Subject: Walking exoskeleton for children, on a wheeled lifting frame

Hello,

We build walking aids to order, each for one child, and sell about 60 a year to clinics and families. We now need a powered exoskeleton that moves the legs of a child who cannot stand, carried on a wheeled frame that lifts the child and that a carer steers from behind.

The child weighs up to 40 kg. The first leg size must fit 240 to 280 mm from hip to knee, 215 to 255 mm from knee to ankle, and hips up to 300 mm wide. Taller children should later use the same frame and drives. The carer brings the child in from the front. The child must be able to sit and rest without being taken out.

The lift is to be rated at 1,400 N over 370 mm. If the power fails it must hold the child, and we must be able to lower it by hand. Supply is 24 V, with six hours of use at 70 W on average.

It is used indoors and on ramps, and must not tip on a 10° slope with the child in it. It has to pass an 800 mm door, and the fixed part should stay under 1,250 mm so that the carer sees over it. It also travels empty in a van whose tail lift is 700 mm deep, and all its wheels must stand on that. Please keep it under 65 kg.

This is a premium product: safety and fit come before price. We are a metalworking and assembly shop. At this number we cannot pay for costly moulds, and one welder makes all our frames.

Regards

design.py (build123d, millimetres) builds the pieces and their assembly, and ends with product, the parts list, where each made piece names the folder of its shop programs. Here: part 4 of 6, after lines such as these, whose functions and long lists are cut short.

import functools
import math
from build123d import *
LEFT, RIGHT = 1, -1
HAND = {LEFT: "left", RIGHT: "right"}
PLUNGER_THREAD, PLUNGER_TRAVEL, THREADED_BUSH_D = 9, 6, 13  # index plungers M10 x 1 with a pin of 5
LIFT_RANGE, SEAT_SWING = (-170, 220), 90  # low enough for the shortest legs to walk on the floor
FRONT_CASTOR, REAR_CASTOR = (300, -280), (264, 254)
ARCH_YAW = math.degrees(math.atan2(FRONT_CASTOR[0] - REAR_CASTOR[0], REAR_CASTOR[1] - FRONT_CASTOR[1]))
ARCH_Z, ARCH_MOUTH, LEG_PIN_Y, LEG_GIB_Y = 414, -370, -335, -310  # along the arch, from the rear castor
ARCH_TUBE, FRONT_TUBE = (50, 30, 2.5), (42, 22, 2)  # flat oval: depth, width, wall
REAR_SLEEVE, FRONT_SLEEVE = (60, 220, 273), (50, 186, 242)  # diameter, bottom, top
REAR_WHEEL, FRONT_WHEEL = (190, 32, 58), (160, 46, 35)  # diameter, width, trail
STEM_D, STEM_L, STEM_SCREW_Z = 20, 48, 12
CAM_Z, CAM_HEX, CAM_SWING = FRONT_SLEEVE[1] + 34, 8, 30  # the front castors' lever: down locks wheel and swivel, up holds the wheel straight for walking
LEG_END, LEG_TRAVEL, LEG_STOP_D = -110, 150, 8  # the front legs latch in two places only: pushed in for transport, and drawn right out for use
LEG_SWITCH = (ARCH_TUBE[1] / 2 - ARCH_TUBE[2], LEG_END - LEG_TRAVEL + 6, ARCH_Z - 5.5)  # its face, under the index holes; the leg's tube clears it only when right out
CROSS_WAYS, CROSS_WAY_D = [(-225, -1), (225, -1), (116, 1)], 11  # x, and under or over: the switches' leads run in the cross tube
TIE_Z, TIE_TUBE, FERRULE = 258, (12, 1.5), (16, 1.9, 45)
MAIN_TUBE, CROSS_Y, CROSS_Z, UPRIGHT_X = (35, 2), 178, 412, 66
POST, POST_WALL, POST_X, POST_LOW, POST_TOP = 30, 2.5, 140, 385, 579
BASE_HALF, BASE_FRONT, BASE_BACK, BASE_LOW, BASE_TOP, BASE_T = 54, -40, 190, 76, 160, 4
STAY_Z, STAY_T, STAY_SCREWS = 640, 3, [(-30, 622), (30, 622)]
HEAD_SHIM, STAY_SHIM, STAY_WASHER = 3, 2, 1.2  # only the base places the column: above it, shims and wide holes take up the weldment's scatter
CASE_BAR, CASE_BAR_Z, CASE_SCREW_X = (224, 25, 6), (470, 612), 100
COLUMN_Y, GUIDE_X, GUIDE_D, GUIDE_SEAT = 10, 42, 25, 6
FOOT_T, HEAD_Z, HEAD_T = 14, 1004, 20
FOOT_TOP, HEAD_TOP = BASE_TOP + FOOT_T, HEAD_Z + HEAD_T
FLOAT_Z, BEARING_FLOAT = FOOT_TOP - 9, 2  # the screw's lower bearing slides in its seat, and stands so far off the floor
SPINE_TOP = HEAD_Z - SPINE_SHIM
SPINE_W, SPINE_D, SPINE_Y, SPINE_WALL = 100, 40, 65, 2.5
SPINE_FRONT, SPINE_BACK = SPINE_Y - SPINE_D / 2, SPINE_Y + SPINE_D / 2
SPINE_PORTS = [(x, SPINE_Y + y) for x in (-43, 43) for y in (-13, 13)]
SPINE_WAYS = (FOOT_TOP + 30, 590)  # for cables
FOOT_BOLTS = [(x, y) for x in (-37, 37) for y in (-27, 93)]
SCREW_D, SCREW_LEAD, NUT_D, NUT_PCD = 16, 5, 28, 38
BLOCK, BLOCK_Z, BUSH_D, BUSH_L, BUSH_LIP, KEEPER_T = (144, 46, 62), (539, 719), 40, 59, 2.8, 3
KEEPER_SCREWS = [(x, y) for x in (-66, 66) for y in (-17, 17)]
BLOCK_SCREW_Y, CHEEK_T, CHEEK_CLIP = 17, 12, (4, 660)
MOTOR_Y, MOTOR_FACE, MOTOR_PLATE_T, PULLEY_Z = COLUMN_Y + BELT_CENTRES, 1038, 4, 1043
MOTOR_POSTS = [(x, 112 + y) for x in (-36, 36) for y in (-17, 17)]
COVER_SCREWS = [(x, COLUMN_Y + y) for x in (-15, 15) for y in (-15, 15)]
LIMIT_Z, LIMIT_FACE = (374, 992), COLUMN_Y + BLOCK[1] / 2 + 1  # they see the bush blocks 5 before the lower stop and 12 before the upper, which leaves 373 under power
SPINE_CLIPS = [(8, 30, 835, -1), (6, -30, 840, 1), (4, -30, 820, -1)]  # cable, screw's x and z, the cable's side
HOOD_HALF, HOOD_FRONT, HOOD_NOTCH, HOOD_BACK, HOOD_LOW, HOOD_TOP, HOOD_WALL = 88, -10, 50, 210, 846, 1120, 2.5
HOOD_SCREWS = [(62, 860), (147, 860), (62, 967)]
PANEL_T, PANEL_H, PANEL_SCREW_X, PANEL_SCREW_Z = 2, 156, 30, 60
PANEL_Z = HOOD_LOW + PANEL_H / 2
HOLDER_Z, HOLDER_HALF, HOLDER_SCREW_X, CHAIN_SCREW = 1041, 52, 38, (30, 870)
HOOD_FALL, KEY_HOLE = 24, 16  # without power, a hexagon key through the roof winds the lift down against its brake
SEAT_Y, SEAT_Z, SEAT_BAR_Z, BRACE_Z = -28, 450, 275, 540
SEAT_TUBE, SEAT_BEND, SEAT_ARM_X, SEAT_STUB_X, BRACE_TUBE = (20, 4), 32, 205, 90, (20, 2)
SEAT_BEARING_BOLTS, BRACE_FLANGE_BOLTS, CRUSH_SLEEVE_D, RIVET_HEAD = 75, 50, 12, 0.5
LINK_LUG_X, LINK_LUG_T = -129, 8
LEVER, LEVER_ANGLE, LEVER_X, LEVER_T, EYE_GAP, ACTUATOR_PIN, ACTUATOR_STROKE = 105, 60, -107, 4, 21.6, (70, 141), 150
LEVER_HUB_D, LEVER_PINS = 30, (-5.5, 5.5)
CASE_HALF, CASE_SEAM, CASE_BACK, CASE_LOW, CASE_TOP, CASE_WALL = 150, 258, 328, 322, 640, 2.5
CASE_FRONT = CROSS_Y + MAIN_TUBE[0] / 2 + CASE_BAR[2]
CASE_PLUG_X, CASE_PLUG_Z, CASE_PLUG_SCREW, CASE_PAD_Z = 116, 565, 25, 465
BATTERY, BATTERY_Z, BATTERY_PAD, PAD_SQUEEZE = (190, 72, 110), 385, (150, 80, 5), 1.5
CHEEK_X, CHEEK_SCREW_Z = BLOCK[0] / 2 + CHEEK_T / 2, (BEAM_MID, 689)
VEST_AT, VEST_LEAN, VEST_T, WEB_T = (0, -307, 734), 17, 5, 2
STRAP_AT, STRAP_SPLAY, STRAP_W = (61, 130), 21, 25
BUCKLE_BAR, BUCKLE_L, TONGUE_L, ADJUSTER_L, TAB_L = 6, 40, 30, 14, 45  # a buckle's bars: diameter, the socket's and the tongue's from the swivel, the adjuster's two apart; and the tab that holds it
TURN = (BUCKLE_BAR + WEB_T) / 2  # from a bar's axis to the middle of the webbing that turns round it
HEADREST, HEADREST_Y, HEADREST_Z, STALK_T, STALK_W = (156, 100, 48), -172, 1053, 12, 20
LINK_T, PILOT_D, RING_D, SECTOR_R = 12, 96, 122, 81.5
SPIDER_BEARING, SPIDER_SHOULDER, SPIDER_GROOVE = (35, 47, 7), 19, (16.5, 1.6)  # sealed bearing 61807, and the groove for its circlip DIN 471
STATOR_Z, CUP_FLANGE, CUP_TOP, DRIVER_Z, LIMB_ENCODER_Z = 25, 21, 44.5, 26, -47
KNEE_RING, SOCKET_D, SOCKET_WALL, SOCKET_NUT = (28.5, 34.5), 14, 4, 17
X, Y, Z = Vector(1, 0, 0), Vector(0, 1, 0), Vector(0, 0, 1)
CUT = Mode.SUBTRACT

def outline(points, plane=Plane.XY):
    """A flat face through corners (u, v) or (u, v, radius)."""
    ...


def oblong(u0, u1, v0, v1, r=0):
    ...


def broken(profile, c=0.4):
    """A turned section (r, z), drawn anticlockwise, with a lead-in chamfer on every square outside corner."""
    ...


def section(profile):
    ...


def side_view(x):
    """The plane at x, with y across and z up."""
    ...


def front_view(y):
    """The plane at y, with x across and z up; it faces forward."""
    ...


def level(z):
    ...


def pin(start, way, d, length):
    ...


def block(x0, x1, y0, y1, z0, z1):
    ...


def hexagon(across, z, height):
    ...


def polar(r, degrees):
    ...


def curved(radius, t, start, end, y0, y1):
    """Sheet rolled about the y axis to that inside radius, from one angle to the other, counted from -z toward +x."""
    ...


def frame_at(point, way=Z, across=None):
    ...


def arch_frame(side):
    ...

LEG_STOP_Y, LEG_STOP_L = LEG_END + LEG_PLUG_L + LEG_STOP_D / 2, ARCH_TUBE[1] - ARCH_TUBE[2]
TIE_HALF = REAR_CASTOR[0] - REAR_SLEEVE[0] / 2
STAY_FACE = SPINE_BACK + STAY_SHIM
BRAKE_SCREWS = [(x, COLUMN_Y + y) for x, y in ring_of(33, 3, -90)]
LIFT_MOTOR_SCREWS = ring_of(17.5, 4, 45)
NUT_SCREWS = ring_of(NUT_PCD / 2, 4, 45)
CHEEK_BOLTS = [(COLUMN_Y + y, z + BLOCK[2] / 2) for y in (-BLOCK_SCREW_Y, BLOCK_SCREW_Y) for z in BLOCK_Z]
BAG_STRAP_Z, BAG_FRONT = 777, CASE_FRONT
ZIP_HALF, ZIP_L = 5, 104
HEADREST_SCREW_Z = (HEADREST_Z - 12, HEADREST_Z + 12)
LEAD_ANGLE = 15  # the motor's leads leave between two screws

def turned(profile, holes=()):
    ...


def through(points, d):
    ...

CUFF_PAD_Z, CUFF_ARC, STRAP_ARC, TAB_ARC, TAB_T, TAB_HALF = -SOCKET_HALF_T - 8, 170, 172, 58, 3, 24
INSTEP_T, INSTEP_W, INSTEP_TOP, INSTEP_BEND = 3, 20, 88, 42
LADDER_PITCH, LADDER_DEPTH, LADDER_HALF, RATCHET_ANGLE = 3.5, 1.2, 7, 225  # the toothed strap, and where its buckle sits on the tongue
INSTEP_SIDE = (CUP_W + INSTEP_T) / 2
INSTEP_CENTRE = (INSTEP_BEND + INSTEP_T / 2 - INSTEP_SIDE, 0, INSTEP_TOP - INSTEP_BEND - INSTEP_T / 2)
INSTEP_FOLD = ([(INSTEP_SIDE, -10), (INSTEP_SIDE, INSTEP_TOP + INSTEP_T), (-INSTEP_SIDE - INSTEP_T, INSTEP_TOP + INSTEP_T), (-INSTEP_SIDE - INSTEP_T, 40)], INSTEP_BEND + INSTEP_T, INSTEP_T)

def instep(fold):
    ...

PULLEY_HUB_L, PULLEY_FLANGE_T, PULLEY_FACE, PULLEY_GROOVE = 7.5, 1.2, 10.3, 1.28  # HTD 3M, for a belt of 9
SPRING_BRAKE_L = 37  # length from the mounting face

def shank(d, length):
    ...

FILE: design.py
def make_lock_nut(d):
    across, high, whole = {3: (5.5, 2.4, 4), 4: (7, 3.2, 5), 5: (8, 4.7, 6.2), 6: (10, 5.2, 7)}[d]
    with BuildPart() as nut:
        add([hexagon(across, 0, high), pin((0, 0, 0), Z, 0.9 * across, whole)])
        Hole(d / 2)
    return nut.part


def make_hexagon_nut(d, across, high):
    with BuildPart() as nut:
        add(hexagon(across, 0, high))
        Hole(d / 2)
    return nut.part


def make_ring(bore, outside, high):
    return turned(oblong(bore / 2, outside / 2, 0, high))


def make_washer(d):
    return make_ring(*WASHERS[d])


WASHERS = {4: (4.3, 9, 0.8), 6: (6.4, 12, 1.6)}  # ISO 7089
LARGE_WASHERS = {3: (3.2, 9, 0.8), 4: (4.3, 12, 1), 5: (5.3, 15, 1), 6: (6.4, 18, 1.6)}  # ISO 7093
HEAVY_WASHER = (8.4, 21, 4)  # DIN 7349


def make_large_washer(d):
    return make_ring(*LARGE_WASHERS[d])


def make_clinch_nut(d):
    return turned([(d / 2, -0.9), (2.7, -0.9), (2.7, 0), (3.95, 0), (3.95, 2), (d / 2, 2)])


def make_rivet_nut():
    return turned([(2, -10), (2.55, -10), (2.95, -9.6), (2.95, 0), (3.45, 0), (3.45, RIVET_HEAD), (2.35, RIVET_HEAD), (2.35, -5.5), (2, -5.5)])


def make_spring_pin():
    return turned([(1.8, -LEVER_HUB_D), (2.4, -LEVER_HUB_D), (3.02, 1.3 - LEVER_HUB_D), (3.02, -1.3), (2.4, 0), (1.8, 0)], [block(-0.36, 0.36, -4, 0, -LEVER_HUB_D, 0)])


CLEVIS_GRIP = EYE_GAP + 2 * LEVER_T + 0.2


def make_clevis_pin():
    return turned([(0, -32), (2.6, -32), (3, -31.6), (3, -CLEVIS_GRIP - 0.75), (2.5, -CLEVIS_GRIP - 0.75), (2.5, -CLEVIS_GRIP), (3, -CLEVIS_GRIP), (3, 0), (5, 0), (5, 1.5), (4.5, 2), (0, 2)])


def make_circlip(d):
    """DIN 6799; it opens toward +x."""
    outside, mouth = {5: (11, 4.1), 6: (12, 5.3)}[d]
    return turned(oblong(d / 2, outside / 2, 0, 0.7), [block(0, outside, -mouth / 2, mouth / 2, 0, 0.7)])


CLIP_T = 1.2
CLIP_SEAT = 2 * CLIP_T + 0.2


def clip_reach(d):
    return d / 2 + 8


def make_cable_clip(d):
    """A P-clip: the cable runs along y, and the screw is at +x."""
    r, b, end = (d + CLIP_T) / 2, 1 + CLIP_T / 2, clip_reach(d) + 5
    centre, upper = r + CLIP_T / 2, CLIP_SEAT - CLIP_T / 2
    fall = math.degrees(math.asin((centre - upper - b) / (r + b)))
    heel = polar(r + b, fall)[0]
    with BuildPart() as clip:
        with BuildLine(Plane.XZ) as path:
            Line((end, CLIP_T / 2), (0, CLIP_T / 2))
            CenterArc((0, centre), r, -90, -270 - fall)
            CenterArc((heel, upper + b), b, 180 - fall, 90 + fall)
            Line((heel, upper), (end, upper))
        with BuildSketch(Plane((end, 0, CLIP_T / 2), x_dir=Y, z_dir=-X)):
            Rectangle(10, CLIP_T)
        sweep(path=path.line)
        add(through([(clip_reach(d), 0)], 4.4), mode=CUT)
        fillet(clip.edges().filter_by(Axis.Z).group_by(Axis.X)[-1], 4)
    return clip.part


def make_insert(d, length):
    return turned(oblong(d / 2, d / 2 + 0.5, -length, 0))


def make_dowel(d, length):
    return turned(broken([(0, 0), (d / 2, 0), (d / 2, length), (0, length)], 0.3))


def make_grommet(hole, wall):
    r = hole / 2
    return turned([(r - 2, -wall - 1.5), (r - 0.4, -wall - 1.5), (r + 0.6, -wall), (r, -wall), (r, 0), (r + 2, 0), (r + 2, 1.5), (r - 2, 1.5)])


def make_hole_plug():
    """Its skirt is slit into eight legs, each with a barb."""
    r, grip = KEY_HOLE / 2, HOOD_WALL + 0.1
    with BuildPart() as plug:
        add(turned([(r - 0.9, -9), (r - 0.4, -9), (r + 0.3, -grip - 0.4), (r - 0.05, -grip), (r - 0.05, 0), (r + 2, 0), (r + 2, 0.8), (r, 1.5), (0, 1.5), (0, 0.3), (r - 0.9, 0.3)]))
        with BuildSketch():
            with PolarLocations(r, 8):
                Rectangle(4, 2)
        extrude(amount=-9, mode=CUT)
    return plug.part


BEARINGS = {688: (8, 10.6, 16, 5), 6801: (12, 14.9, 21, 5), 6000: (10, 15.1, 26, 8), 7001: (12, 17.1, 28, 8), 61807: (SPIDER_BEARING[0], 38.2, *SPIDER_BEARING[1:])}  # bore, inner ring, outside, width


def make_bearing_inner(number):
    bore, ring, outside, width = BEARINGS[number]
    return make_ring(bore, ring, width)


def make_bearing_outer(number):
    bore, ring, outside, width = BEARINGS[number]
    a, b, c = ring / 2 + 0.05, (outside + bore - ring) / 2, outside / 2
    return turned([(a, 0.3), (b, 0.3), (b, 0), (c - 0.3, 0), (c, 0.3), (c, width - 0.3), (c - 0.3, width), (b, width), (b, width - 0.3), (a, width - 0.3)])


def make_key(length):
    """3 x 3, DIN 6885 A; it lies along z with its back toward +y."""
    with BuildPart() as key:
        with BuildSketch(Plane.XZ):
            SlotOverall(length, 3, rotation=90)
        extrude(amount=-3)
    return key.part


def make_standoff():
    with BuildPart() as post:
        add([hexagon(5.5, 0, DRIVER_Z - LINK_T / 2), pin((0, 0, 0), -Z, 3, 6)])
        add(pin((0, 0, DRIVER_Z - LINK_T / 2), -Z, 3, 8), mode=CUT)
    return post.part


def make_stator():
    with BuildPart() as stator:
        revolve(section(oblong(17.5, 25, 0, 8)), Axis.Z)
        with BuildSketch(level(-4)):  # twelve coils
            with PolarLocations(20.6, 12, LEAD_ANGLE):
                RectangleRounded(4.6, 8.6, 1.5)
        extrude(amount=16)
    return stator.part


def make_magnet_rotor():
    with BuildPart() as rotor:
        revolve(section(oblong(13, 17.1, 0, 8)), Axis.Z)
        with PolarLocations(17, 14):  # gaps between the magnets
            Box(3, 0.8, 20, mode=CUT)
    return rotor.part


def make_lip_seal():
    return turned([(38.6, 2.2), (40.2, 0), (44.04, 0), (44.04, 4), (43, 4), (43, 1.2), (41, 1.2), (40.3, 3.4), (39.4, 3.4)])


def make_shaft_circlip():
    """DIN 471, 35 x 1.5; it thins toward its lugs."""
    root, lug = SPIDER_GROOVE[0], 5.6
    with BuildPart() as ring:
        with BuildSketch():
            with Locations((0, 0.8)):
                Circle(root + 3.1)
            add(outline(oblong(-7.5, 7.5, -root - lug, -10)))
            Circle(root + lug, mode=Mode.INTERSECT)
            Circle(root, mode=CUT)
            add(outline(oblong(-2.5, 2.5, -root - lug, 0)), mode=CUT)
            with Locations((-5, -19), (5, -19)):
                Circle(1.25, mode=CUT)  # for the pliers
        extrude(amount=1.5)
    return ring.part


def make_plunger_body():
    with BuildPart() as body:
        add([hexagon(13, 0, 4), pin((0, 0, 0), -Z, 10, PLUNGER_THREAD)])
        Hole(2.53)
    return body.part


def make_plunger_knob():
    tip = -PLUNGER_THREAD - PLUNGER_TRAVEL
    return turned([(0, tip), (2.1, tip), (2.5, tip + 0.4), (2.5, 4.1), (7, 4.1), (7, 11, 1.5), (10.5, 12, 1), (10.5, 19, 2.5), (3, 19), (2.4, 18.2), (0, 18.2)])


def make_flanged_bush():
    return turned([(5.03, 0, 1.2), (9, 0), (9, 1), (6.02, 1), (6.02, 6.9), (5.03, 6.9)])


def make_shoulder_screw(d, length, m, threaded, head, high):
    """The shoulder stands on z = 0."""
    top = length + high
    return turned([*shank(m, threaded), (m / 2, 0), (d / 2, 0), (d / 2, length), (head / 2, length), (head / 2, top - 0.5), (head / 2 - 0.5, top), (0, top)], [hexagon(d / 2, top - high / 2, high)])


PLUG_L, SOCKET_L = 50, 16


def make_joint_socket():
    return turned([(0, -SOCKET_L), (6, -SOCKET_L), (6, -12), (SOCKET_D / 2, -12), (SOCKET_D / 2, 0), (9, 0), (9, 2), (0, 2)])


def make_joint_plug():
    grip = [(r, z + dz) for z in (10, 16, 22) for r, dz in ((9.5, 0), (8.8, 0.5), (8.8, 1.5), (9.5, 2))]
    return turned([(0, 2), (8.5, 2), (9.5, 4), *grip, (9.5, 30), (8, 30), (8, 32), (9, 32), (9, 41), (7, 43), (5.5, PLUG_L), (0, PLUG_L)])


def make_panel_part(d, head, high, deep):
    """A switch or socket with a threaded neck; the panel's face is at z = 0."""
    return turned([(0, -deep), (d / 2 - 1, -deep), (d / 2 - 1, -12), (d / 2, -12), (d / 2, 0), (head / 2, 0), (head / 2, high / 2), (head / 2 - 2, high), (0, high)])


def make_stop_button():
    with BuildPart() as button:
        add(turned([(0, -20), (11, -20), (11, 0), (14.75, 0), (14.75, 11), (9, 11), (9, 20), (20, 20), (20, 33, 4), (12, 39), (0, 39)]))
        add(block(-7.5, 7.5, -7.5, 7.5, -47, -20))
    return button.part


def make_case_socket():
    with BuildPart() as socket:
        extrude(outline(oblong(-11, 11, -30, 30, 4)), 3)
        add(block(-7.8, 7.8, -19.8, 19.8, -14, 0))
        add(through([(0, -CASE_PLUG_SCREW), (0, CASE_PLUG_SCREW)], 3.2), mode=CUT)
    return socket.part


def make_case_plug():
    with BuildPart() as plug:
        extrude(outline([(-20, 3), (20, 3), (20, 20, 4), (8, 36, 2), (-8, 36, 2), (-20, 20, 4)], side_view(0)), 8, both=True)
    return plug.part


def make_battery():
    with BuildPart() as pack:
        Box(*BATTERY)
        fillet(pack.edges(), 3)
    return pack.part


CASTOR_HEAD = 8  # the swivel's fixed race, under the sleeve


CAM_D, CAM_L, CAM_LUG = 12, 15, (3, 1, 8.6)  # the lug: half its length and width, its reach


def make_castor_stem(sleeve, braked):
    """A braked one has a cam across its stem, which a lever turns."""
    low, (long, wide, reach) = sleeve[1], CAM_LUG
    head = [(22, low - CASTOR_HEAD), (22, low - 6.2), (21, low - 5.5), (22, low - 4.8), (22, low - 3), (20, low - 3), (20, low)]
    with BuildPart() as stem:
        revolve(section([(0, low - CASTOR_HEAD), *head, (STEM_D / 2 - 0.05, low), (STEM_D / 2 - 0.05, low + STEM_L), (0, low + STEM_L)]), Axis.Z)
        way = Y if braked else X
        add(pin(Z * (low + STEM_SCREW_Z) - way * 20, way, 6.2, 40), mode=CUT)
        if braked:
            add([pin((-20, 0, CAM_Z), X, 10, 40), pin((-CAM_L / 2 - 0.1, 0, CAM_Z), X, CAM_D + 0.1, CAM_L + 0.2)], mode=CUT)
            add([block(-long - 0.1, long + 0.1, -wide, wide, 0, reach + 0.4).rotate(Axis.X, CAM_SWING * k / 3).translate(Z * CAM_Z) for k in range(-3, 4)], mode=CUT)
    return stem.part


def make_castor_cam():
    """It lies along z, with its lug toward y."""
    long, wide, reach = CAM_LUG
    with BuildPart() as cam:
        add([pin((0, 0, -CAM_L / 2), Z, CAM_D, CAM_L), block(-wide, wide, 0, reach, -long, long)])
        add(hexagon(CAM_HEX, -CAM_L, 2 * CAM_L), mode=CUT)
    return cam.part


def make_castor_fork(sleeve, wheel):
    d, width, trail = wheel
    top, half = sleeve[1] - CASTOR_HEAD - 0.1, width / 2 + 3
    with BuildPart() as fork:
        extrude(outline([(-24, top - 11, 6), (trail + 11, top - 11, 22), (trail + 12, d / 2 - 14, 11), (trail - 11, d / 2 - 14, 11), (trail - 24, d / 2 + 42, 45), (-24, top - 42, 12)], side_view(0)), half + 7, both=True)
        extrude(outline(oblong(-half - 7, half + 7, -24, trail + 40, half + 1)), top, mode=Mode.INTERSECT)
        add(turned([(0, top - 20), (24, top - 20), (24, top - 9.5), (23, top - 8.5), (24, top - 7.5), (24, top, 2), (0, top)]))
        add(pin((-half, trail, d / 2), X, d + 6, 2 * half), mode=CUT)
        add(pin((-half - 7, trail, d / 2), X, 8, 2 * half + 14))
        add([pin((way * (half + 6), trail, d / 2), way * X, 13, 4) for way in (1, -1)])
    return fork.part


def tyre_depth(wheel):
    return 0.58 * wheel[1]


def make_wheel_hub(wheel):
    rim, half = wheel[0] / 2 - tyre_depth(wheel), wheel[1] / 2
    side = [(4.05, half + 2.8), (11, half + 2.8), (14, 7), (rim - 7, 7), (rim - 5, half - 4), (rim, half - 4)]
    with BuildPart() as hub:
        revolve(section([(r, -z) for r, z in side] + side[::-1]), Axis.Z)
        with BuildSketch(level(1), level(-11)):  # pockets between five spokes
            for k in range(5):
                add(outline([(*polar(r, 72 * k + a), 3) for r, a in ((17, -18), (rim - 9, -27), (rim - 6, 0), (rim - 9, 27), (17, 18))]))
        extrude(amount=10, mode=CUT)
    return hub.part


def make_tyre(wheel, ribbed):
    r, half, rim = wheel[0] / 2, wheel[1] / 2, wheel[0] / 2 - tyre_depth(wheel)
    with BuildPart() as tyre:
        revolve(section([(rim, 4 - half), (rim + 4, -half, 3), (r, -half, half - 5), (r, half, half - 5), (rim + 4, half, 3), (rim, half - 4)]), Axis.Z)
        for z in (-9, -3, 3, 9) if ribbed else (-6, 6):
            revolve(section(oblong(r - 2 - z * z / 60, r + 1, z - 0.7, z + 0.7)), Axis.Z, mode=CUT)
        if not ribbed:
            add([block(r - 9, r, -0.8, 0.8, 7, half).rotate(Axis.X, 180 * (k % 2)).rotate(Axis.Z, 12 * k) for k in range(30)], mode=CUT)
    return tyre.part


LEVER_SHANK = FRONT_SLEEVE[0] + 0.4


def make_castor_lever():
    with BuildPart() as lever:
        add([turned([(0, 0), (7, 0), (7, 12, 2), (0, 12)]), hexagon(CAM_HEX - 0.05, -LEVER_SHANK, LEVER_SHANK)])
        extrude(outline([(0, 4), (46, 12, 1.5), (46, 17, 1.5), (0, 11)], Plane.XZ), 3.5, both=True)
        add([pin((0, 0, -LEVER_SHANK), Z, 4, 10), hexagon(5, 9, 3)], mode=CUT)
    return lever.part


def oval_flange(bolts, ear, boss, t, high, bore, hole):
    with BuildPart() as flange:
        extrude(outline([(bolts / 2 + 2.4 * ear, 0, ear), (0, boss / 2 + 3.2, boss / 2), (-bolts / 2 - 2.4 * ear, 0, ear), (0, -boss / 2 - 3.2, boss / 2)]), t)
        add(turned([(0, 0), (boss / 2 - 2, 0), (boss / 2 - 2, high, 2.5), (0, high)]))
        add(through([(0, 0)], bore) + through([(-bolts / 2, 0), (bolts / 2, 0)], hole), mode=CUT)
    return flange.part


FLANGE_BEARING_T, FLANGE_RING_L = 6, 17.5


def make_seat_bearing_housing():
    return oval_flange(SEAT_BEARING_BOLTS, 11, 48, FLANGE_BEARING_T, 10.5, 30.1, 6.6)


def make_seat_bearing_ring():
    return turned(oblong(SEAT_TUBE[0] / 2 + 0.06, 15, 1, FLANGE_RING_L), [pin((0, 0, FLANGE_RING_L - 4), X, 5, 20)])


def make_brace_flange():
    return oval_flange(BRACE_FLANGE_BOLTS, 7, 32, 4, 8, BRACE_TUBE[0] + 0.1, 4.5)


def make_post_plug():
    with BuildPart() as plug:
        extrude(outline(oblong(-POST / 2, POST / 2, -POST / 2, POST / 2, 4)), 4)
        inside = POST / 2 - POST_WALL + 0.02  # over its ribs, as fitted
        extrude(outline(oblong(-inside, inside, -inside, inside, 4 - POST_WALL)), -9)
    return plug.part


GUIDE_LOW, GUIDE_L = FOOT_TOP - GUIDE_SEAT, HEAD_Z - FOOT_TOP + 2 * GUIDE_SEAT


def make_guide_shaft():
    return turned(broken([(4, 0), (GUIDE_D / 2 - 0.01, 0), (GUIDE_D / 2 - 0.01, GUIDE_L), (4, GUIDE_L), (4, GUIDE_L - 22), (7.8, GUIDE_L - 22), (7.8, 22), (4, 22)], 0.8))


def make_ball_bush():
    outside, bore = BUSH_D / 2 - 0.02, GUIDE_D / 2 + 0.02
    grooves = [(r, z + dz) for z in (9, BUSH_L - 10.8) for r, dz in ((outside, 0), (19, 0), (19, 1.8), (outside, 1.8))]
    return turned([(bore, 0), (outside, 0), *grooves, (outside, BUSH_L), (bore, BUSH_L)])


COLLAR_H = 15


def make_clamp_collar():
    with BuildPart() as collar:
        add(turned(broken([p[:2] for p in oblong(GUIDE_D / 2 - 0.01, 22.5, -COLLAR_H, 0)])))
        add(block(-0.8, 0.8, 0, 25, -COLLAR_H, 0), mode=CUT)
    return collar.part


THRUST_Z, BRAKE_KEY_Z, BRAKE_KEY_L = HEAD_TOP - 16, BASE_TOP - 12, 10


def make_ball_screw():
    """Its thread is drawn as rings."""
    r, low = SCREW_D / 2, FOOT_TOP - 1
    thread = [(u, z + dz) for z in range(low + 10, THRUST_Z - 10, 2 * SCREW_LEAD) for u, dz in ((r, 0), (r - 1.2, 1.5), (r, 3))]
    with BuildPart() as screw:
        add(turned([(0, BASE_TOP - 20), (5, BASE_TOP - 20), (5, low), (7, low), (7, low + 3), (r, low + 4), *thread, (r, THRUST_Z), (6, THRUST_Z), (6, HEAD_TOP + 13), (5, HEAD_TOP + 13), (5, PULLEY_Z + 19), (0, PULLEY_Z + 19)]))
        add([make_key(BRAKE_KEY_L).rotate(Axis.Z, 180).translate((0, -3.2, BRAKE_KEY_Z)), hexagon(5, PULLEY_Z + 11, 8)], mode=CUT)
    return screw.part


def make_ball_nut():
    with BuildPart() as nut:
        add(turned([(SCREW_D / 2 + 0.05, -10), (24, -10), (24, 0), (NUT_D / 2 - 0.02, 0), (NUT_D / 2 - 0.02, 32), (SCREW_D / 2 + 0.05, 32)], through(NUT_SCREWS, 5.5)))
        add(block(-30, 30, -20, 20, -10, 32), mode=Mode.INTERSECT)
    return nut.part


LIFT_MOTOR_L = 128


def make_lift_motor():
    case = [(0, -LIFT_MOTOR_L), (18, -LIFT_MOTOR_L), (18, -113), (21, -113), (21, -50), (20, -50), (20, -48), (21, -48), (21, 0), (12.5, 0), (12.5, 2.5), (4.05, 2.5), (4.05, -10), (0, -10)]
    return turned(case, [pin((x, y, 0), -Z, 4, 8) for x, y in LIFT_MOTOR_SCREWS])


def make_lift_motor_shaft():
    return turned([(0, -9.9), (4, -9.9), (4, 21.5), (3.5, 22), (0, 22)])


SWITCH_L = 30


def make_limit_switch():
    return turned([(0, -SWITCH_L), (4, -SWITCH_L), (4, -1), (3.4, -1), (3.4, 0), (0, 0)])


def make_leg_switch():
    """Flush type, threaded right to its face."""
    return make_dowel(8, SWITCH_L)


CHAIN_X, CHAIN_Y, CHAIN_LOW, CHAIN_PITCH = (52, 82), (SPINE_BACK + 2, SPINE_BACK + 20), 560, 20


def make_energy_chain():
    """Its fixed run; of the loop that rolls with the carriage only the cable is drawn"""
    top = CHAIN_SCREW[1] + 10
    with BuildPart() as chain:
        add(block(*CHAIN_X, *CHAIN_Y, CHAIN_LOW, top))
        add(block(CHAIN_X[0] + 4, CHAIN_X[1] - 4, CHAIN_Y[0] + 2.5, CHAIN_Y[1] - 2.5, CHAIN_LOW, top), mode=CUT)
        for z in range(CHAIN_LOW + 6, top - 20, CHAIN_PITCH):  # open between the links' crossbars
            add([block(CHAIN_X[0] + 4, CHAIN_X[1] - 4, *CHAIN_Y, z, z + 10), pin((CHAIN_X[1], sum(CHAIN_Y) / 2, z + 15), -X, 7, 1.5)], mode=CUT)
        add(block(CHAIN_SCREW[0] - 9, CHAIN_X[0] + 2, SPINE_BACK, SPINE_BACK + 3, top - 20, top))
        add(pin((CHAIN_SCREW[0], SPINE_BACK, CHAIN_SCREW[1]), Y, 4.5, 3), mode=CUT)
    return chain.part


BAG_HALF, BAG_BACK, BAG_TOP = 128, 345, 830


def make_bag():
    def body(t):
        half, front, back, low, top = BAG_HALF - t, BAG_FRONT + t, BAG_BACK - t, CASE_TOP + t, BAG_TOP - t
        with BuildPart() as part:
            extrude(outline([(t - 99.9, front), (99.9 - t, front), (half, 250, 30), (half, back, 30), (-half, back, 30), (-half, 250, 30)], level(low)), top - low)
            extrude(outline([(front, low, 8), (back - 22, low, 26), (back, 750, 200), (back, 800, 20), (back - 22, top, 16), (262, top, 30), (front, 802 - t, 8)], side_view(0)), half + 1, both=True, mode=Mode.INTERSECT)
            extrude(outline([(14 - half, low - 1, 24), (half - 14, low - 1, 24), (half + 1, 740, 200), (half + 1, top + 1, 26), (-half - 1, top + 1, 26), (-half - 1, 740, 200)], front_view(back + 1)), 200, mode=Mode.INTERSECT)
        return part.part

    with BuildPart() as bag:
        add(body(0))
        add(body(2), mode=CUT)
        add(block(-90, 90, 300, 302, 800, BAG_TOP + 1), mode=CUT)  # its mouth
        for side in HAND:  # the elastic rims of the side pockets
            extrude(outline([(258, 748, 2), (316, 742, 2), (316, 752, 2), (258, 758, 2)], side_view(side * (BAG_HALF + 1))), 2.5, both=True)
    return bag.part


def make_cord_lock():
    return turned([(2.5, 0), (7, 0, 2), (7, 20, 2), (4, 20), (4, 24), (6, 24), (6, 28, 1.5), (2.5, 28)])


def make_headrest():
    w, h, t = HEADREST
    shape = outline([(8 - w / 2, -h / 2, 36), (w / 2 - 8, -h / 2, 36), (w / 2 + 3, h / 2, 42), (-w / 2 - 3, h / 2, 42)])
    with BuildPart() as pad:
        extrude(shape, t)
        fillet(pad.edges().group_by(Axis.Z)[-1], 22)
        fillet(pad.edges().group_by(Axis.Z)[0], 14)
        extrude(Face(shape.outer_wire().offset_2d(1), [shape.outer_wire().offset_2d(-0.7)]).translate(Z * t / 2), 1.2, mode=CUT)  # the cover's seam
        add([pin((0, z - HEADREST_Z, 0), Z, 5, 10) for z in HEADREST_SCREW_Z], mode=CUT)
    return pad.part


def make_zip():
    with BuildPart() as fastener:
        add(block(-ZIP_HALF, ZIP_HALF, 0, ZIP_L, 0, VEST_T / 2 + 0.5))
        extrude(outline(oblong(-3.5, 3.5, ZIP_L - 26, ZIP_L - 4, 2), level(VEST_T / 2)), 4)
    return fastener.part


def make_buckle(web, length):
    with BuildPart() as buckle:
        extrude(outline(oblong(-web / 2 - 3, web / 2 + 3, -length / 2, length / 2, 5)), 7)
        chamfer(buckle.edges().group_by(Axis.Z)[-1], 1.5)
        add([block(-web / 2, web / 2, way * (length / 2 - 5.5) - 1.5, way * (length / 2 - 5.5) + 1.5, 0, 8) for way in (1, -1)], mode=CUT)
        add([pin((way * (web / 2 + 6), 0, 0), Z, 14, 8) for way in (1, -1)], mode=CUT)
    return buckle.part


SWIVEL_BALL, BUCKLE_HALF, BUCKLE_CHEEK = 7, STRAP_W / 2 + 0.25, 2.75

def buckle_cheeks(start, end, top, bars):
    """Two cheeks along x, and the bars between them."""
    with BuildPart() as frame:
        extrude(outline(oblong(start, end, -TURN, top, 2), front_view(0)), BUCKLE_HALF + BUCKLE_CHEEK, both=True)
        add(block(start, end, -BUCKLE_HALF, BUCKLE_HALF, -TURN, top), mode=CUT)
        add([pin((x, -BUCKLE_HALF, 0), Y, BUCKLE_BAR, 2 * BUCKLE_HALF) for x in bars])
    return frame.part


def ladder_lock(start, *bars):
    """The strap turns back round the last bar, where a lip jams its tail."""
    top = TURN + 3.5
    with BuildPart() as lock:
        add(buckle_cheeks(start, bars[-1] + 8, top, bars))
        add(block(bars[-1] - 1, bars[-1] + 5, -BUCKLE_HALF, BUCKLE_HALF, TURN + WEB_T / 2 - 0.3, top))
    return lock.part


def make_strap_adjuster():
    return ladder_lock(-TURN, 0, ADJUSTER_L)


def make_swivel_buckle():
    """The socket. Its round button lets the tongue's ball go."""
    root, half, button = TURN + WEB_T - BUCKLE_L, BUCKLE_HALF + BUCKLE_CHEEK, (-20, 0, 0)
    with BuildPart() as socket:
        extrude(outline([(root, -half), (-15, -half, 12), (-3, -4), (-3, 4), (-15, half, 12), (root, half)], level(-3)), TURN + 3)
        add([buckle_cheeks(-BUCKLE_L - TURN, root + 3, TURN, [-BUCKLE_L]), Solid.make_sphere(6)])
        add([Solid.make_sphere(SWIVEL_BALL / 2 + 0.1), Solid.make_cone(3, 7.5, 4.5, Plane((0, 0, -1.8), z_dir=-Z)), make_ring(16, 18, 2).translate(Vector(button) + Z * (TURN - 1))], mode=CUT)
        add(turned([(0, 0), (6, 0), (6, TURN + 1.5, 1), (0, TURN + 1.5)]).translate(button))
    return socket.part


def make_buckle_tongue():
    root, half = TONGUE_L - TURN - WEB_T, BUCKLE_HALF + BUCKLE_CHEEK
    with BuildPart() as tongue:
        extrude(outline([(9, -3), (root - 3, -half), (root, -half), (root, half), (root - 3, half), (9, 3)]), 2, both=True)
        add([ladder_lock(root - 3, TONGUE_L), pin((0, 0, 0), X, 3.6, 10), Solid.make_sphere(SWIVEL_BALL / 2)])
    return tongue.part


def make_strap_loop():
    """A welded wire ring; it lies along y, across the tab."""
    wire = 3
    with BuildPart() as loop:
        with BuildSketch(side_view(0)):
            SlotCenterToCenter(2 * TAB_HALF, TAB_T + 2 * wire)
            SlotCenterToCenter(2 * TAB_HALF, TAB_T, mode=CUT)
        extrude(amount=wire / 2, both=True)
        fillet(loop.edges().filter_by(lambda e: abs(e.center().X) > 1), wire / 2 - 0.1)
    return loop.part


LADDER_R = INSTEP_BEND + 2 * INSTEP_T


def ladder_gap(play):
    """The gap between two teeth, about the middle of the strap's bend. Its steep wall is the one that the pawl holds."""
    with BuildPart() as gap:
        extrude(outline([(0.6 + play - LADDER_PITCH / 2, -LADDER_R - 0.1), (LADDER_PITCH / 2, -LADDER_R - 0.1), (LADDER_PITCH / 2, LADDER_DEPTH - LADDER_R - play)], Plane.XZ), LADDER_HALF - play, both=True)
    return gap.part


def make_instep_strap():
    """A toothed ladder strap; its free end runs over the tongue and through the buckle."""
    step, far = math.degrees(LADDER_PITCH / LADDER_R), Vector(INSTEP_SIDE - LADDER_R + INSTEP_T / 2, 0, INSTEP_CENTRE[2])
    with BuildPart() as strap:
        add(instep(INSTEP_FOLD))
        add([ladder_gap(0).rotate(Axis.Y, -RATCHET_ANGLE - k * step).translate(INSTEP_CENTRE) for k in range(-10, 11)], mode=CUT)
        add([ladder_gap(0).rotate(Axis.Y, k * step - 180).translate(far) for k in range(10)], mode=CUT)
    return strap.part


def make_ratchet_buckle():
    """Rolled about y. Its cheeks are sewn to the tongue, its lever draws the toothed strap through, and its pawl holds it."""
    r, half = INSTEP_BEND, INSTEP_W / 2
    with BuildPart() as buckle:
        add(curved(r, 2 * INSTEP_T + 4, -18, 18, -half - 3, half + 3))
        add(curved(LADDER_R + 3, 4, -15, 8, 2 - half, half - 2))  # lever
        add(curved(r - 1, 2 * INSTEP_T + 1, -20, 20, -half, half), mode=CUT)
        add(ladder_gap(0.2))
    return buckle.part


# ================================================================ where every copy sits, and how it gets there
PLACES, BODIES, JOINS, JOINTS, STOPS, LOOPS, COUPLES, DRIVES, SPRING_ENDS, FOLLOWERS, CABLES, WHEELS, TOOLS = {}, {"frame": []}, [], [], [], [], [], [], [], [], [], [], []
CHILD_KG, FOOT_KG = 40, 2  # the heaviest child, and what its leg weighs at the foot
# Screws in metal go in with medium thread locker, and the gear housings are closed with liquid gasket
HERE = Location()


def plain(vector):
    return [round(v, 3) + 0 for v in Vector(vector)]


def copies(piece, shape):
    return [place * shape for place in PLACES[piece]]


def join(how, first, *others):
    JOINS.extend([first, other, how] for other in others)


class Stage:
    """A sub-assembly: it sets copies in its own frame, on one body, and keeps the order in which they go in."""

    def __init__(self, body, frame=HERE, steps=None):
        self.body, self.frame, self.steps = body, frame, [] if steps is None else steps

    def on(self, body=None, place=HERE):
        return Stage(body or self.body, self.frame * place, self.steps)

    def aside(self, body=None, place=HERE):
        return Stage(body or self.body, self.frame * place)

    def point(self, p):
        return plain((self.frame * Location(Vector(p))).position)

    def way(self, v):
        return plain((self.frame * Location(Vector(v).normalized())).position - self.frame.position)

    def via(self, p, way):
        return [self.body, self.point(p), self.way(way)]

    def lay(self, piece, place=HERE):
        PLACES.setdefault(piece, []).append(self.frame * place)
        name = f"{piece}-{len(PLACES[piece])}"
        BODIES.setdefault(self.body, []).append(name)
        return name

    def step(self, names, way=Z, travel=100, **more):
        move = {"from": self.way(way), "travel": travel} if self.steps and not {"path", "in_place"} & set(more) else {}
        self.steps.append({"put": list(names), **move, **more})
        return names

    def put(self, piece, place=HERE, way=Z, travel=100, **more):
        return self.step([self.lay(piece, place)], way, travel, **more)[0]

    def put_all(self, piece, places, way=Z, travel=100):
        return self.step([self.lay(piece, place) for place in places], way, travel)

    def fit(self, group, name, way=Z, travel=100, **more):
        first = not self.steps
        self.steps.append({"group": name, "steps": group.steps})
        self.steps.append({"put": ["@" + name], **({} if first or "path" in more else {"from": self.way(way), "travel": travel}), **more})

    def screws(self, piece, seats, way, travel=None):
        """Fasteners that bear at these points, and come from that way."""
        length = float(piece.rpartition("x")[2]) if "x" in piece.split()[-1] else 8
        return self.put_all(piece, [frame_at(p, way) for p in seats], way, travel or length + 10)

    def joint(self, name, kind, on, at, axis, span=None, **more):
        JOINTS.append({"name": name, "type": kind, "on": on, "moves": self.body, "at": self.point(at), "axis": self.way(axis), **({"range": list(span)} if span else {}), **more})

    def plunger(self, name, colour, at, way):
        """An index plunger, screwed in at a point; its knob draws the pin back."""
        knob = self.on(name)
        pair = [self.lay("Plunger body", frame_at(at, way)), knob.lay(f"{colour} plunger knob", frame_at(at, way))]
        self.step(pair, way, 30)
        knob.joint(name, "slide", self.body, at, way, (0, PLUNGER_TRAVEL), holds_by=pair)
        return pair[1]

    def bearing(self, number, turning, place, way=Z, travel=30):
        return self.step([self.lay(f"Bearing {number} outer", place), self.on(turning).lay(f"Bearing {number} inner", place)], way, travel)


def at_height(points, z):
    return [(x, y, z) for x, y in points]


def at_depth(points, y):
    return [(x, y, z) for x, z in points]


def both(*point):
    return [(side * point[0], *point[1:]) for side in HAND]


def lead(d, *through, finish="black rubber"):
    CABLES.append({"d": d, "finish": finish, "through": list(through)})


def washered(stage, d, length, seats, way):
    """Button screws on large washers."""
    stage.screws(f"Large washer M{d}", seats, way)
    stage.screws(f"Button screw M{d}x{length}", [Vector(p) + way * LARGE_WASHERS[d][2] for p in seats], way)


def cable_clip(stage, d, screw, way, side):
    """The cable lies to that side of the screw; gives the point that it runs through."""
    foot = Vector(screw) + side * clip_reach(d)
    stage.put(f"Cable clip {d}", frame_at(foot, way, -side), way, 20)
    stage.screws("Button screw M4x8", [Vector(screw) + way * CLIP_SEAT], way)
    return foot + way * (d / 2 + CLIP_T)


BACKWARD = frame_at((0, 0, 0), Z, Y)  # for pieces whose x runs backward
robot = Stage("frame")


def weld_frame():
    cross = robot.put("Cross tube", frame_at((0, CROSS_Y, CROSS_Z), X, Y))
    arches, stops, sleeves, uprights, posts = {}, {}, {}, {}, {}
    for side, hand in HAND.items():
        arm = robot.on(place=arch_frame(side))
        tube = arm.aside()
        arches[side] = tube.put(f"{hand.title()} arch")
        stops[side] = tube.put("Leg stop", frame_at((-side * ARCH_TUBE[1] / 2, LEG_STOP_Y, ARCH_Z), side * X), -side * X, 30)
        arm.fit(tube, f"{hand} arch", side * X)
        sleeves[side] = arm.put("Rear sleeve", Rot(0, 0, 90 + side * (90 - ARCH_YAW)), -Z)
        join("weld", arches[side], cross, sleeves[side], stops[side], *arm.screws("Pin boss", [(-side * ARCH_TUBE[1] / 2, y, ARCH_Z) for y in (LEG_PIN_Y, LEG_GIB_Y)], -side * X, 30))
        uprights[side] = robot.put("Upright", Pos(side * UPRIGHT_X, CROSS_Y))
        join("weld", uprights[side], cross, robot.put("Upright plug", Pos(side * UPRIGHT_X, CROSS_Y, HEAD_Z - HEAD_SHIM)))
    tie = robot.aside()
    rod = tie.put("Tie rod", frame_at((0, REAR_CASTOR[1], TIE_Z), X))
    for side in HAND:
        join("weld", tie.put("Tie ferrule", frame_at((side * TIE_HALF, REAR_CASTOR[1], TIE_Z), -side * X), side * X, 50), rod, sleeves[side])
    robot.fit(tie, "tie", -Z)
    join("weld", robot.put("Handle", way=Y), *uprights.values())
    cradle = robot.put("Cradle tube", way=-Z)
    join("weld", cradle, *arches.values())
    for side, hand in HAND.items():
        strut = robot.put(f"{hand.title()} strut")
        posts[side] = robot.put("Seat post", Location((side * POST_X, SEAT_Y, 0), (0, 0, 90 - 90 * side)))
        join("weld", strut, cradle, posts[side])
    join("weld", posts[RIGHT], robot.put("Link lug", Location(side_view(LINK_LUG_X - LINK_LUG_T)), -Y, 30))
    join("weld", robot.put("Base bracket"), cradle, robot.put("Base front", Location(front_view(BASE_FRONT)), -Y), robot.put("Kerb step", Pos(0, 0, BASE_LOW), -Z, 40))
    for stay in (robot.put("Column stay", BACKWARD, -Y), *robot.put_all("Case bar", [Location(front_view(CASE_FRONT)) * Pos(0, z) for z in CASE_BAR_Z], Y)):
        join("weld", stay, *uprights.values())
    join("weld", cradle, *robot.put_all("Actuator lug", [Location(side_view(x)) for x in (LEVER_X + EYE_GAP / 2, LEVER_X - EYE_GAP / 2 - LEVER_T)], Z, 40))
    return arches, stops, posts, uprights


def castor(stage, name, sleeve, wheel, at, *cam):
    end, swivel, rolling = name.split()[1].title(), stage.on(f"{name} fork", Pos(at)), stage.on(f"{name} wheel", Pos(at))
    axle = frame_at((0, wheel[2], wheel[0] / 2), X)
    stem, tyre = stage.lay(f"{end} castor stem", Pos(at)), rolling.lay(f"{end} tyre", axle)
    stage.step([stem, *cam, swivel.lay(f"{end} castor fork"), rolling.lay(f"{end} wheel hub", axle), tyre], -Z, 60)
    swivel.joint(f"{name} swivel", "hinge", stage.body, (0, 0, sleeve[1] - CASTOR_HEAD), Z)
    rolling.joint(f"{name} wheel", "hinge", swivel.body, axle.position, X)
    WHEELS.append([f"{name} wheel", tyre])
    return stem


def fit_castors(arches, stops):
    for side, hand in HAND.items():
        arm = robot.on(place=arch_frame(side))
        front, x, y = robot.aside(f"{hand} front leg"), side * FRONT_CASTOR[0], FRONT_CASTOR[1]
        leg = front.put("Front leg", arch_frame(side))
        join("weld", leg, front.put("Front sleeve", Pos(x, y), -Z))
        brake = front.on(f"{hand} castor brake", Pos(x, y, CAM_Z))
        cam = brake.lay("Front castor cam", frame_at((0, 0, 0), X, Y))
        stem = castor(front, f"{hand} front", FRONT_SLEEVE, FRONT_WHEEL, (x, y, 0), cam)
        front.screws("Button screw M6x20", [(x, y - FRONT_SLEEVE[0] / 2, FRONT_SLEEVE[1] + STEM_SCREW_Z)], -Y)
        brake.put("Castor lever", frame_at(side * X * LEVER_SHANK / 2, side * X, Y), side * X, 60)
        washered(brake, 4, 8, [-side * X * LEVER_SHANK / 2], -side * X)
        brake.joint(brake.body, "hinge", front.body, (0, 0, 0), X, (-CAM_SWING, CAM_SWING), holds_by=[cam, stem])
        collar = front.on("frame", arch_frame(side)).put("Arch collar", Pos(0, ARCH_MOUTH, ARCH_Z), Y, 280)
        plug = front.on(place=arch_frame(side)).put("Leg plug", Pos(0, LEG_END, ARCH_Z), Y, 30)
        arm.fit(front, f"{hand} front leg", -Y, 290)
        join("glue", plug, leg)
        join("glue", collar, arches[side])
        arm.screws("Leg gib screw", [(-side * (FRONT_TUBE[1] / 2 + 14.05), LEG_GIB_Y, ARCH_Z)], -side * X, 25)  # takes up the leg's play and roll
        knob = arm.plunger(f"{hand} front leg pin", "Teal", (-side * (ARCH_TUBE[1] / 2 + PLUNGER_THREAD), LEG_PIN_Y, ARCH_Z), -side * X)
        arm.put("Leg switch", frame_at((-side * LEG_SWITCH[0], *LEG_SWITCH[1:]), -side * X), -side * X, 20)
        arm.screws("Thin nut M8x1", [(-side * ARCH_TUBE[1] / 2, *LEG_SWITCH[1:])], -side * X, 35)
        arm.on(front.body).joint(front.body, "slide", "frame", (0, LEG_PIN_Y, ARCH_Z), -Y, (0, LEG_TRAVEL), after={f"{hand} front leg pin": PLUNGER_TRAVEL}, holds_by=[knob, leg])
        STOPS.extend({"joint": front.body, "at": at, "between": [plug, stop]} for at, stop in ((0, stops[side]), (LEG_TRAVEL, collar)))
        STOPS.extend({"joint": brake.body, "at": at, "between": [cam, stem]} for at in (-CAM_SWING, CAM_SWING))
        castor(robot, f"{hand} rear", REAR_SLEEVE, REAR_WHEEL, (side * REAR_CASTOR[0], REAR_CASTOR[1], 0))
        robot.screws("Button screw M6x25", [(side * (REAR_CASTOR[0] + REAR_SLEEVE[0] / 2), REAR_CASTOR[1], REAR_SLEEVE[1] + STEM_SCREW_Z)], side * X)
    for x, way in CROSS_WAYS:
        robot.screws("Small grommet", [(x, CROSS_Y, CROSS_Z + way * MAIN_TUBE[0] / 2)], way * Z)


def fit_seat_bearings(posts):
    for side in HAND:
        inner, face = side * (POST_X - POST / 2), side * (POST_X + POST / 2)
        join("crimp", posts[side], *robot.screws("Rivet nut", [(inner, SEAT_Y, BRACE_Z + way * BRACE_FLANGE_BOLTS / 2) for way in (1, -1)], -side * X))
        heights = [SEAT_Z + way * SEAT_BEARING_BOLTS / 2 for way in (1, -1)]
        robot.screws("Crush sleeve", [(inner, SEAT_Y, z) for z in heights], side * X, 40)
        place = frame_at((face, SEAT_Y, SEAT_Z), side * X, Z)
        robot.step([robot.lay("Seat bearing housing", place), robot.on("seat").lay("Seat bearing ring", place)], side * X, 40)
        robot.screws("Large washer M6", [(inner, SEAT_Y, z) for z in heights], -side * X)
        robot.screws("Button screw M6x50", [(inner - side * LARGE_WASHERS[6][2], SEAT_Y, z) for z in heights], -side * X)
        robot.screws("Washer M6", [(face + side * FLANGE_BEARING_T, SEAT_Y, z) for z in heights], side * X)
        robot.screws("Lock nut M6", [(face + side * (FLANGE_BEARING_T + 1.6), SEAT_Y, z) for z in heights], side * X)


def build_carriage(column):
    carriage, screw = column.aside("carriage", Pos(0, COLUMN_Y)), None
    blocks, keepers = [], []
    for z in BLOCK_Z[::-1]:
        one = carriage.aside()
        blocks.append(one.put("Bush block", Pos(0, 0, z)))
        one.put_all("Ball bush", [Pos(x, 0, z + BUSH_LIP) for x in (-GUIDE_X, GUIDE_X)])
        keepers.append(one.put("Bush keeper", Pos(0, 0, z + BLOCK[2]), Z, 20))
        one.screws("Countersunk screw M4x10", at_height(KEEPER_SCREWS, z + BLOCK[2] + KEEPER_T), Z)
        carriage.fit(one, f"bush block at {z}", -Z, 500)
        if not screw:
            screw, nut = carriage.step([carriage.on("lift screw").lay("Ball screw"), carriage.lay("Ball nut", Pos(0, 0, z))], -Z, 360)
            carriage.screws("Cap screw M5x20", at_height(NUT_SCREWS, z - 10), -Z)
    for side in HAND:
        wall = carriage.on(place=Pos(0, -COLUMN_Y))
        wall.put("Carriage cheek", Location(side_view(side * CHEEK_X)), side * X)
        wall.screws("Button screw M6x20", [(side * (CHEEK_X + CHEEK_T / 2), y, z) for y, z in CHEEK_BOLTS], side * X)
    join("press", screw, carriage.on("frame").bearing(6000, "lift screw", Pos(0, 0, FLOAT_Z), -Z, 40)[1])
    column.fit(carriage, "carriage", Z, 860)
    COUPLES.append({"follows": "lift screw", "drive": "lift", "ratio": -360 / SCREW_LEAD, "between": [screw, nut], "unit": True})
    return blocks[1], keepers[0], [screw, nut]


def build_column():
    column = robot.aside()
    axis, screw_body, motor_body = column.on(place=Pos(0, COLUMN_Y)), column.on("lift screw", Pos(0, COLUMN_Y)), column.on("lift motor", Pos(0, MOTOR_Y))
    column.put("Spine", Pos(0, SPINE_Y))
    column.put_all("Limit switch", [frame_at((0, LIMIT_FACE, z), -Y) for z in LIMIT_Z], -Y, 40)
    column.screws("Thin nut M8x1", [(0, SPINE_FRONT, z) for z in LIMIT_Z], -Y, 15)
    column.put("Energy chain", way=Y, travel=100)
    column.screws("Button screw M4x8", at_depth([CHAIN_SCREW], SPINE_BACK + 3), Y)
    for side in HAND:
        panel = column.aside()
        join("press", panel.put("Vent panel", frame_at((0, 0, PANEL_Z), Y, side * X)), *panel.screws("Clinch nut M4", [(side * (HOOD_HALF - HOOD_WALL - PANEL_T), y, z) for y, z in HOOD_SCREWS], -side * X, 10))
        column.fit(panel, f"{HAND[side]} vent panel", side * X, 70)
        column.screws("Button screw M4x8", [(side * PANEL_SCREW_X, SPINE_FRONT - PANEL_T, PANEL_Z + z) for z in (-PANEL_SCREW_Z, PANEL_SCREW_Z)], -Y)
    column.put("Foot plate", Pos(0, 0, BASE_TOP), -Z)
    column.screws("Countersunk screw M6x30", at_height(SPINE_PORTS, BASE_TOP), -Z)
    shafts = axis.put_all("Guide shaft", [Pos(x, 0, GUIDE_LOW) for x in (-GUIDE_X, GUIDE_X)])
    axis.screws("Countersunk screw M8x25", both(GUIDE_X, 0, BASE_TOP), -Z)
    collars = axis.put_all("Clamp collar", [Pos(x, 0, BLOCK_Z[0] + LIFT_RANGE[0]) for x in (-GUIDE_X, GUIDE_X)], Z, 670)
    for shaft, collar in zip(shafts, collars):
        join("clamp", collar, shaft)
    bottom, top, screw_and_nut = build_carriage(column)
    column.put_all("Spine shim", [Pos(x, y, SPINE_TOP) for x, y in SPINE_PORTS], Z, 20)
    head = column.put("Head plate", Pos(0, 0, HEAD_Z))
    column.screws("Cap screw M6x35", at_height(SPINE_PORTS, HEAD_TOP), Z)
    axis.screws("Cap screw M8x30", both(GUIDE_X, 0, HEAD_TOP), Z)
    for k in range(2):
        axis.bearing(7001, "lift screw", Pos(0, 0, THRUST_Z + 8 * k), Z, 70)
    for k in range(2):  # the second one locks the first
        screw_body.put("Bearing nut", Pos(0, 0, HEAD_TOP + 6 * k), Z, 50)
    axis.put("Bearing cover", Pos(0, 0, HEAD_TOP), Z, 50)
    column.screws("Cap screw M4x12", at_height(COVER_SCREWS, HEAD_TOP + 3), Z)
    big = screw_body.step([screw_body.lay(piece, Pos(0, 0, PULLEY_Z)) for piece in ("Screw pulley", "Screw pulley screws")], Z, 30)[0]
    column.put_all("Motor spacer", [Pos(x, y, HEAD_TOP) for x, y in MOTOR_POSTS], Z, 30)
    drive = column.aside(place=Pos(0, MOTOR_Y))
    shaft = drive.on("lift motor")
    motor = drive.step([drive.lay("Lift motor", Pos(0, 0, MOTOR_FACE)), shaft.lay("Lift motor shaft", Pos(0, 0, MOTOR_FACE))])
    drive.put("Motor plate", Pos(0, 0, MOTOR_FACE), Z, 30)
    drive.screws("Countersunk screw M4x10", at_height(LIFT_MOTOR_SCREWS, MOTOR_FACE + MOTOR_PLATE_T), Z)
    small = shaft.step([shaft.lay(piece, Pos(0, 0, PULLEY_Z)) for piece in ("Motor pulley", "Motor pulley screws")], Z, 30)[0]
    column.fit(drive, "lift motor", Z, 160)
    column.screws("Cap screw M5x30", at_height(MOTOR_POSTS, MOTOR_FACE + MOTOR_PLATE_T), Z)
    belt = axis.put("Timing belt", frame_at((0, 0, PULLEY_Z + PULLEY_HUB_L + PULLEY_FLANGE_T + PULLEY_FACE / 2), Z, Y), in_place="wound")
    screw_body.put("Brake key", Pos(0, -3.2, BRAKE_KEY_Z) * Rot(0, 0, 180), -Y, 20)
    under = Location((0, 0, BASE_TOP), (180, 0, 0))
    axis.step([axis.lay("Brake body", under), axis.lay("Brake plate", under), screw_body.lay("Brake rotor", under)], -Z, 40)
    column.screws("Cap screw M4x45", at_height(BRAKE_SCREWS, BASE_TOP - SPRING_BRAKE_L), -Z)
    robot.fit(column, "column", path=[[0, 0, 45], [0, -400, 0]])
    robot.screws("Cap screw M6x16", at_height(FOOT_BOLTS, BASE_TOP - BASE_T), -Z, 110)
    robot.put_all("Head shim", [Pos(p) for p in both(UPRIGHT_X, CROSS_Y, HEAD_Z - HEAD_SHIM)], Y, 50)
    robot.screws("Heavy washer", both(UPRIGHT_X, CROSS_Y, HEAD_TOP), Z)
    robot.screws("Cap screw M8x40", both(UPRIGHT_X, CROSS_Y, HEAD_TOP + HEAVY_WASHER[2]), Z)
    robot.put_all("Stay shim", [frame_at(p, Y) for p in at_depth(STAY_SCREWS, SPINE_BACK)], Z, 35)
    robot.screws("Stay washer", at_depth(STAY_SCREWS, STAY_FACE + STAY_T), Y)
    robot.screws("Button screw M4x12", at_depth(STAY_SCREWS, STAY_FACE + STAY_T + STAY_WASHER), Y)
    robot.put_all("Grommet", [frame_at((0, SPINE_BACK, z), Y) for z in SPINE_WAYS], Y, 20)
    robot.on("carriage").joint("lift", "slide", "frame", (0, COLUMN_Y, BLOCK_Z[0]), Z, LIFT_RANGE, holds_by=screw_and_nut)  # the brake stops the screw, which holds the nut
    screw_body.joint("lift screw", "hinge", "frame", (0, 0, THRUST_Z), Z)
    motor_body.joint("lift motor", "hinge", "frame", (0, 0, MOTOR_FACE), Z)
    STOPS.extend([{"joint": "lift", "at": LIFT_RANGE[0], "between": [bottom, collars[0]]}, {"joint": "lift", "at": LIFT_RANGE[1], "between": [top, head]}])
    COUPLES.append({"follows": "lift motor", "drive": "lift screw", "between": [small, big], "belt": belt})
    # 0.8 N m x 40 / 20 on a lead of 5, at 85 %; 420 rpm
    DRIVES.append({"joint": "lift", "by": motor, "rated": 1700, "peak": 2880, "speed": 17.5, "brake": True})
    clips = [cable_clip(robot, d, (x, SPINE_BACK, z), Y, side * X) for d, x, z, side in SPINE_CLIPS]
    return [*clips, cable_clip(robot.on("carriage"), 8, (CHEEK_X + CHEEK_T / 2, *CHEEK_CLIP), X, Y)]
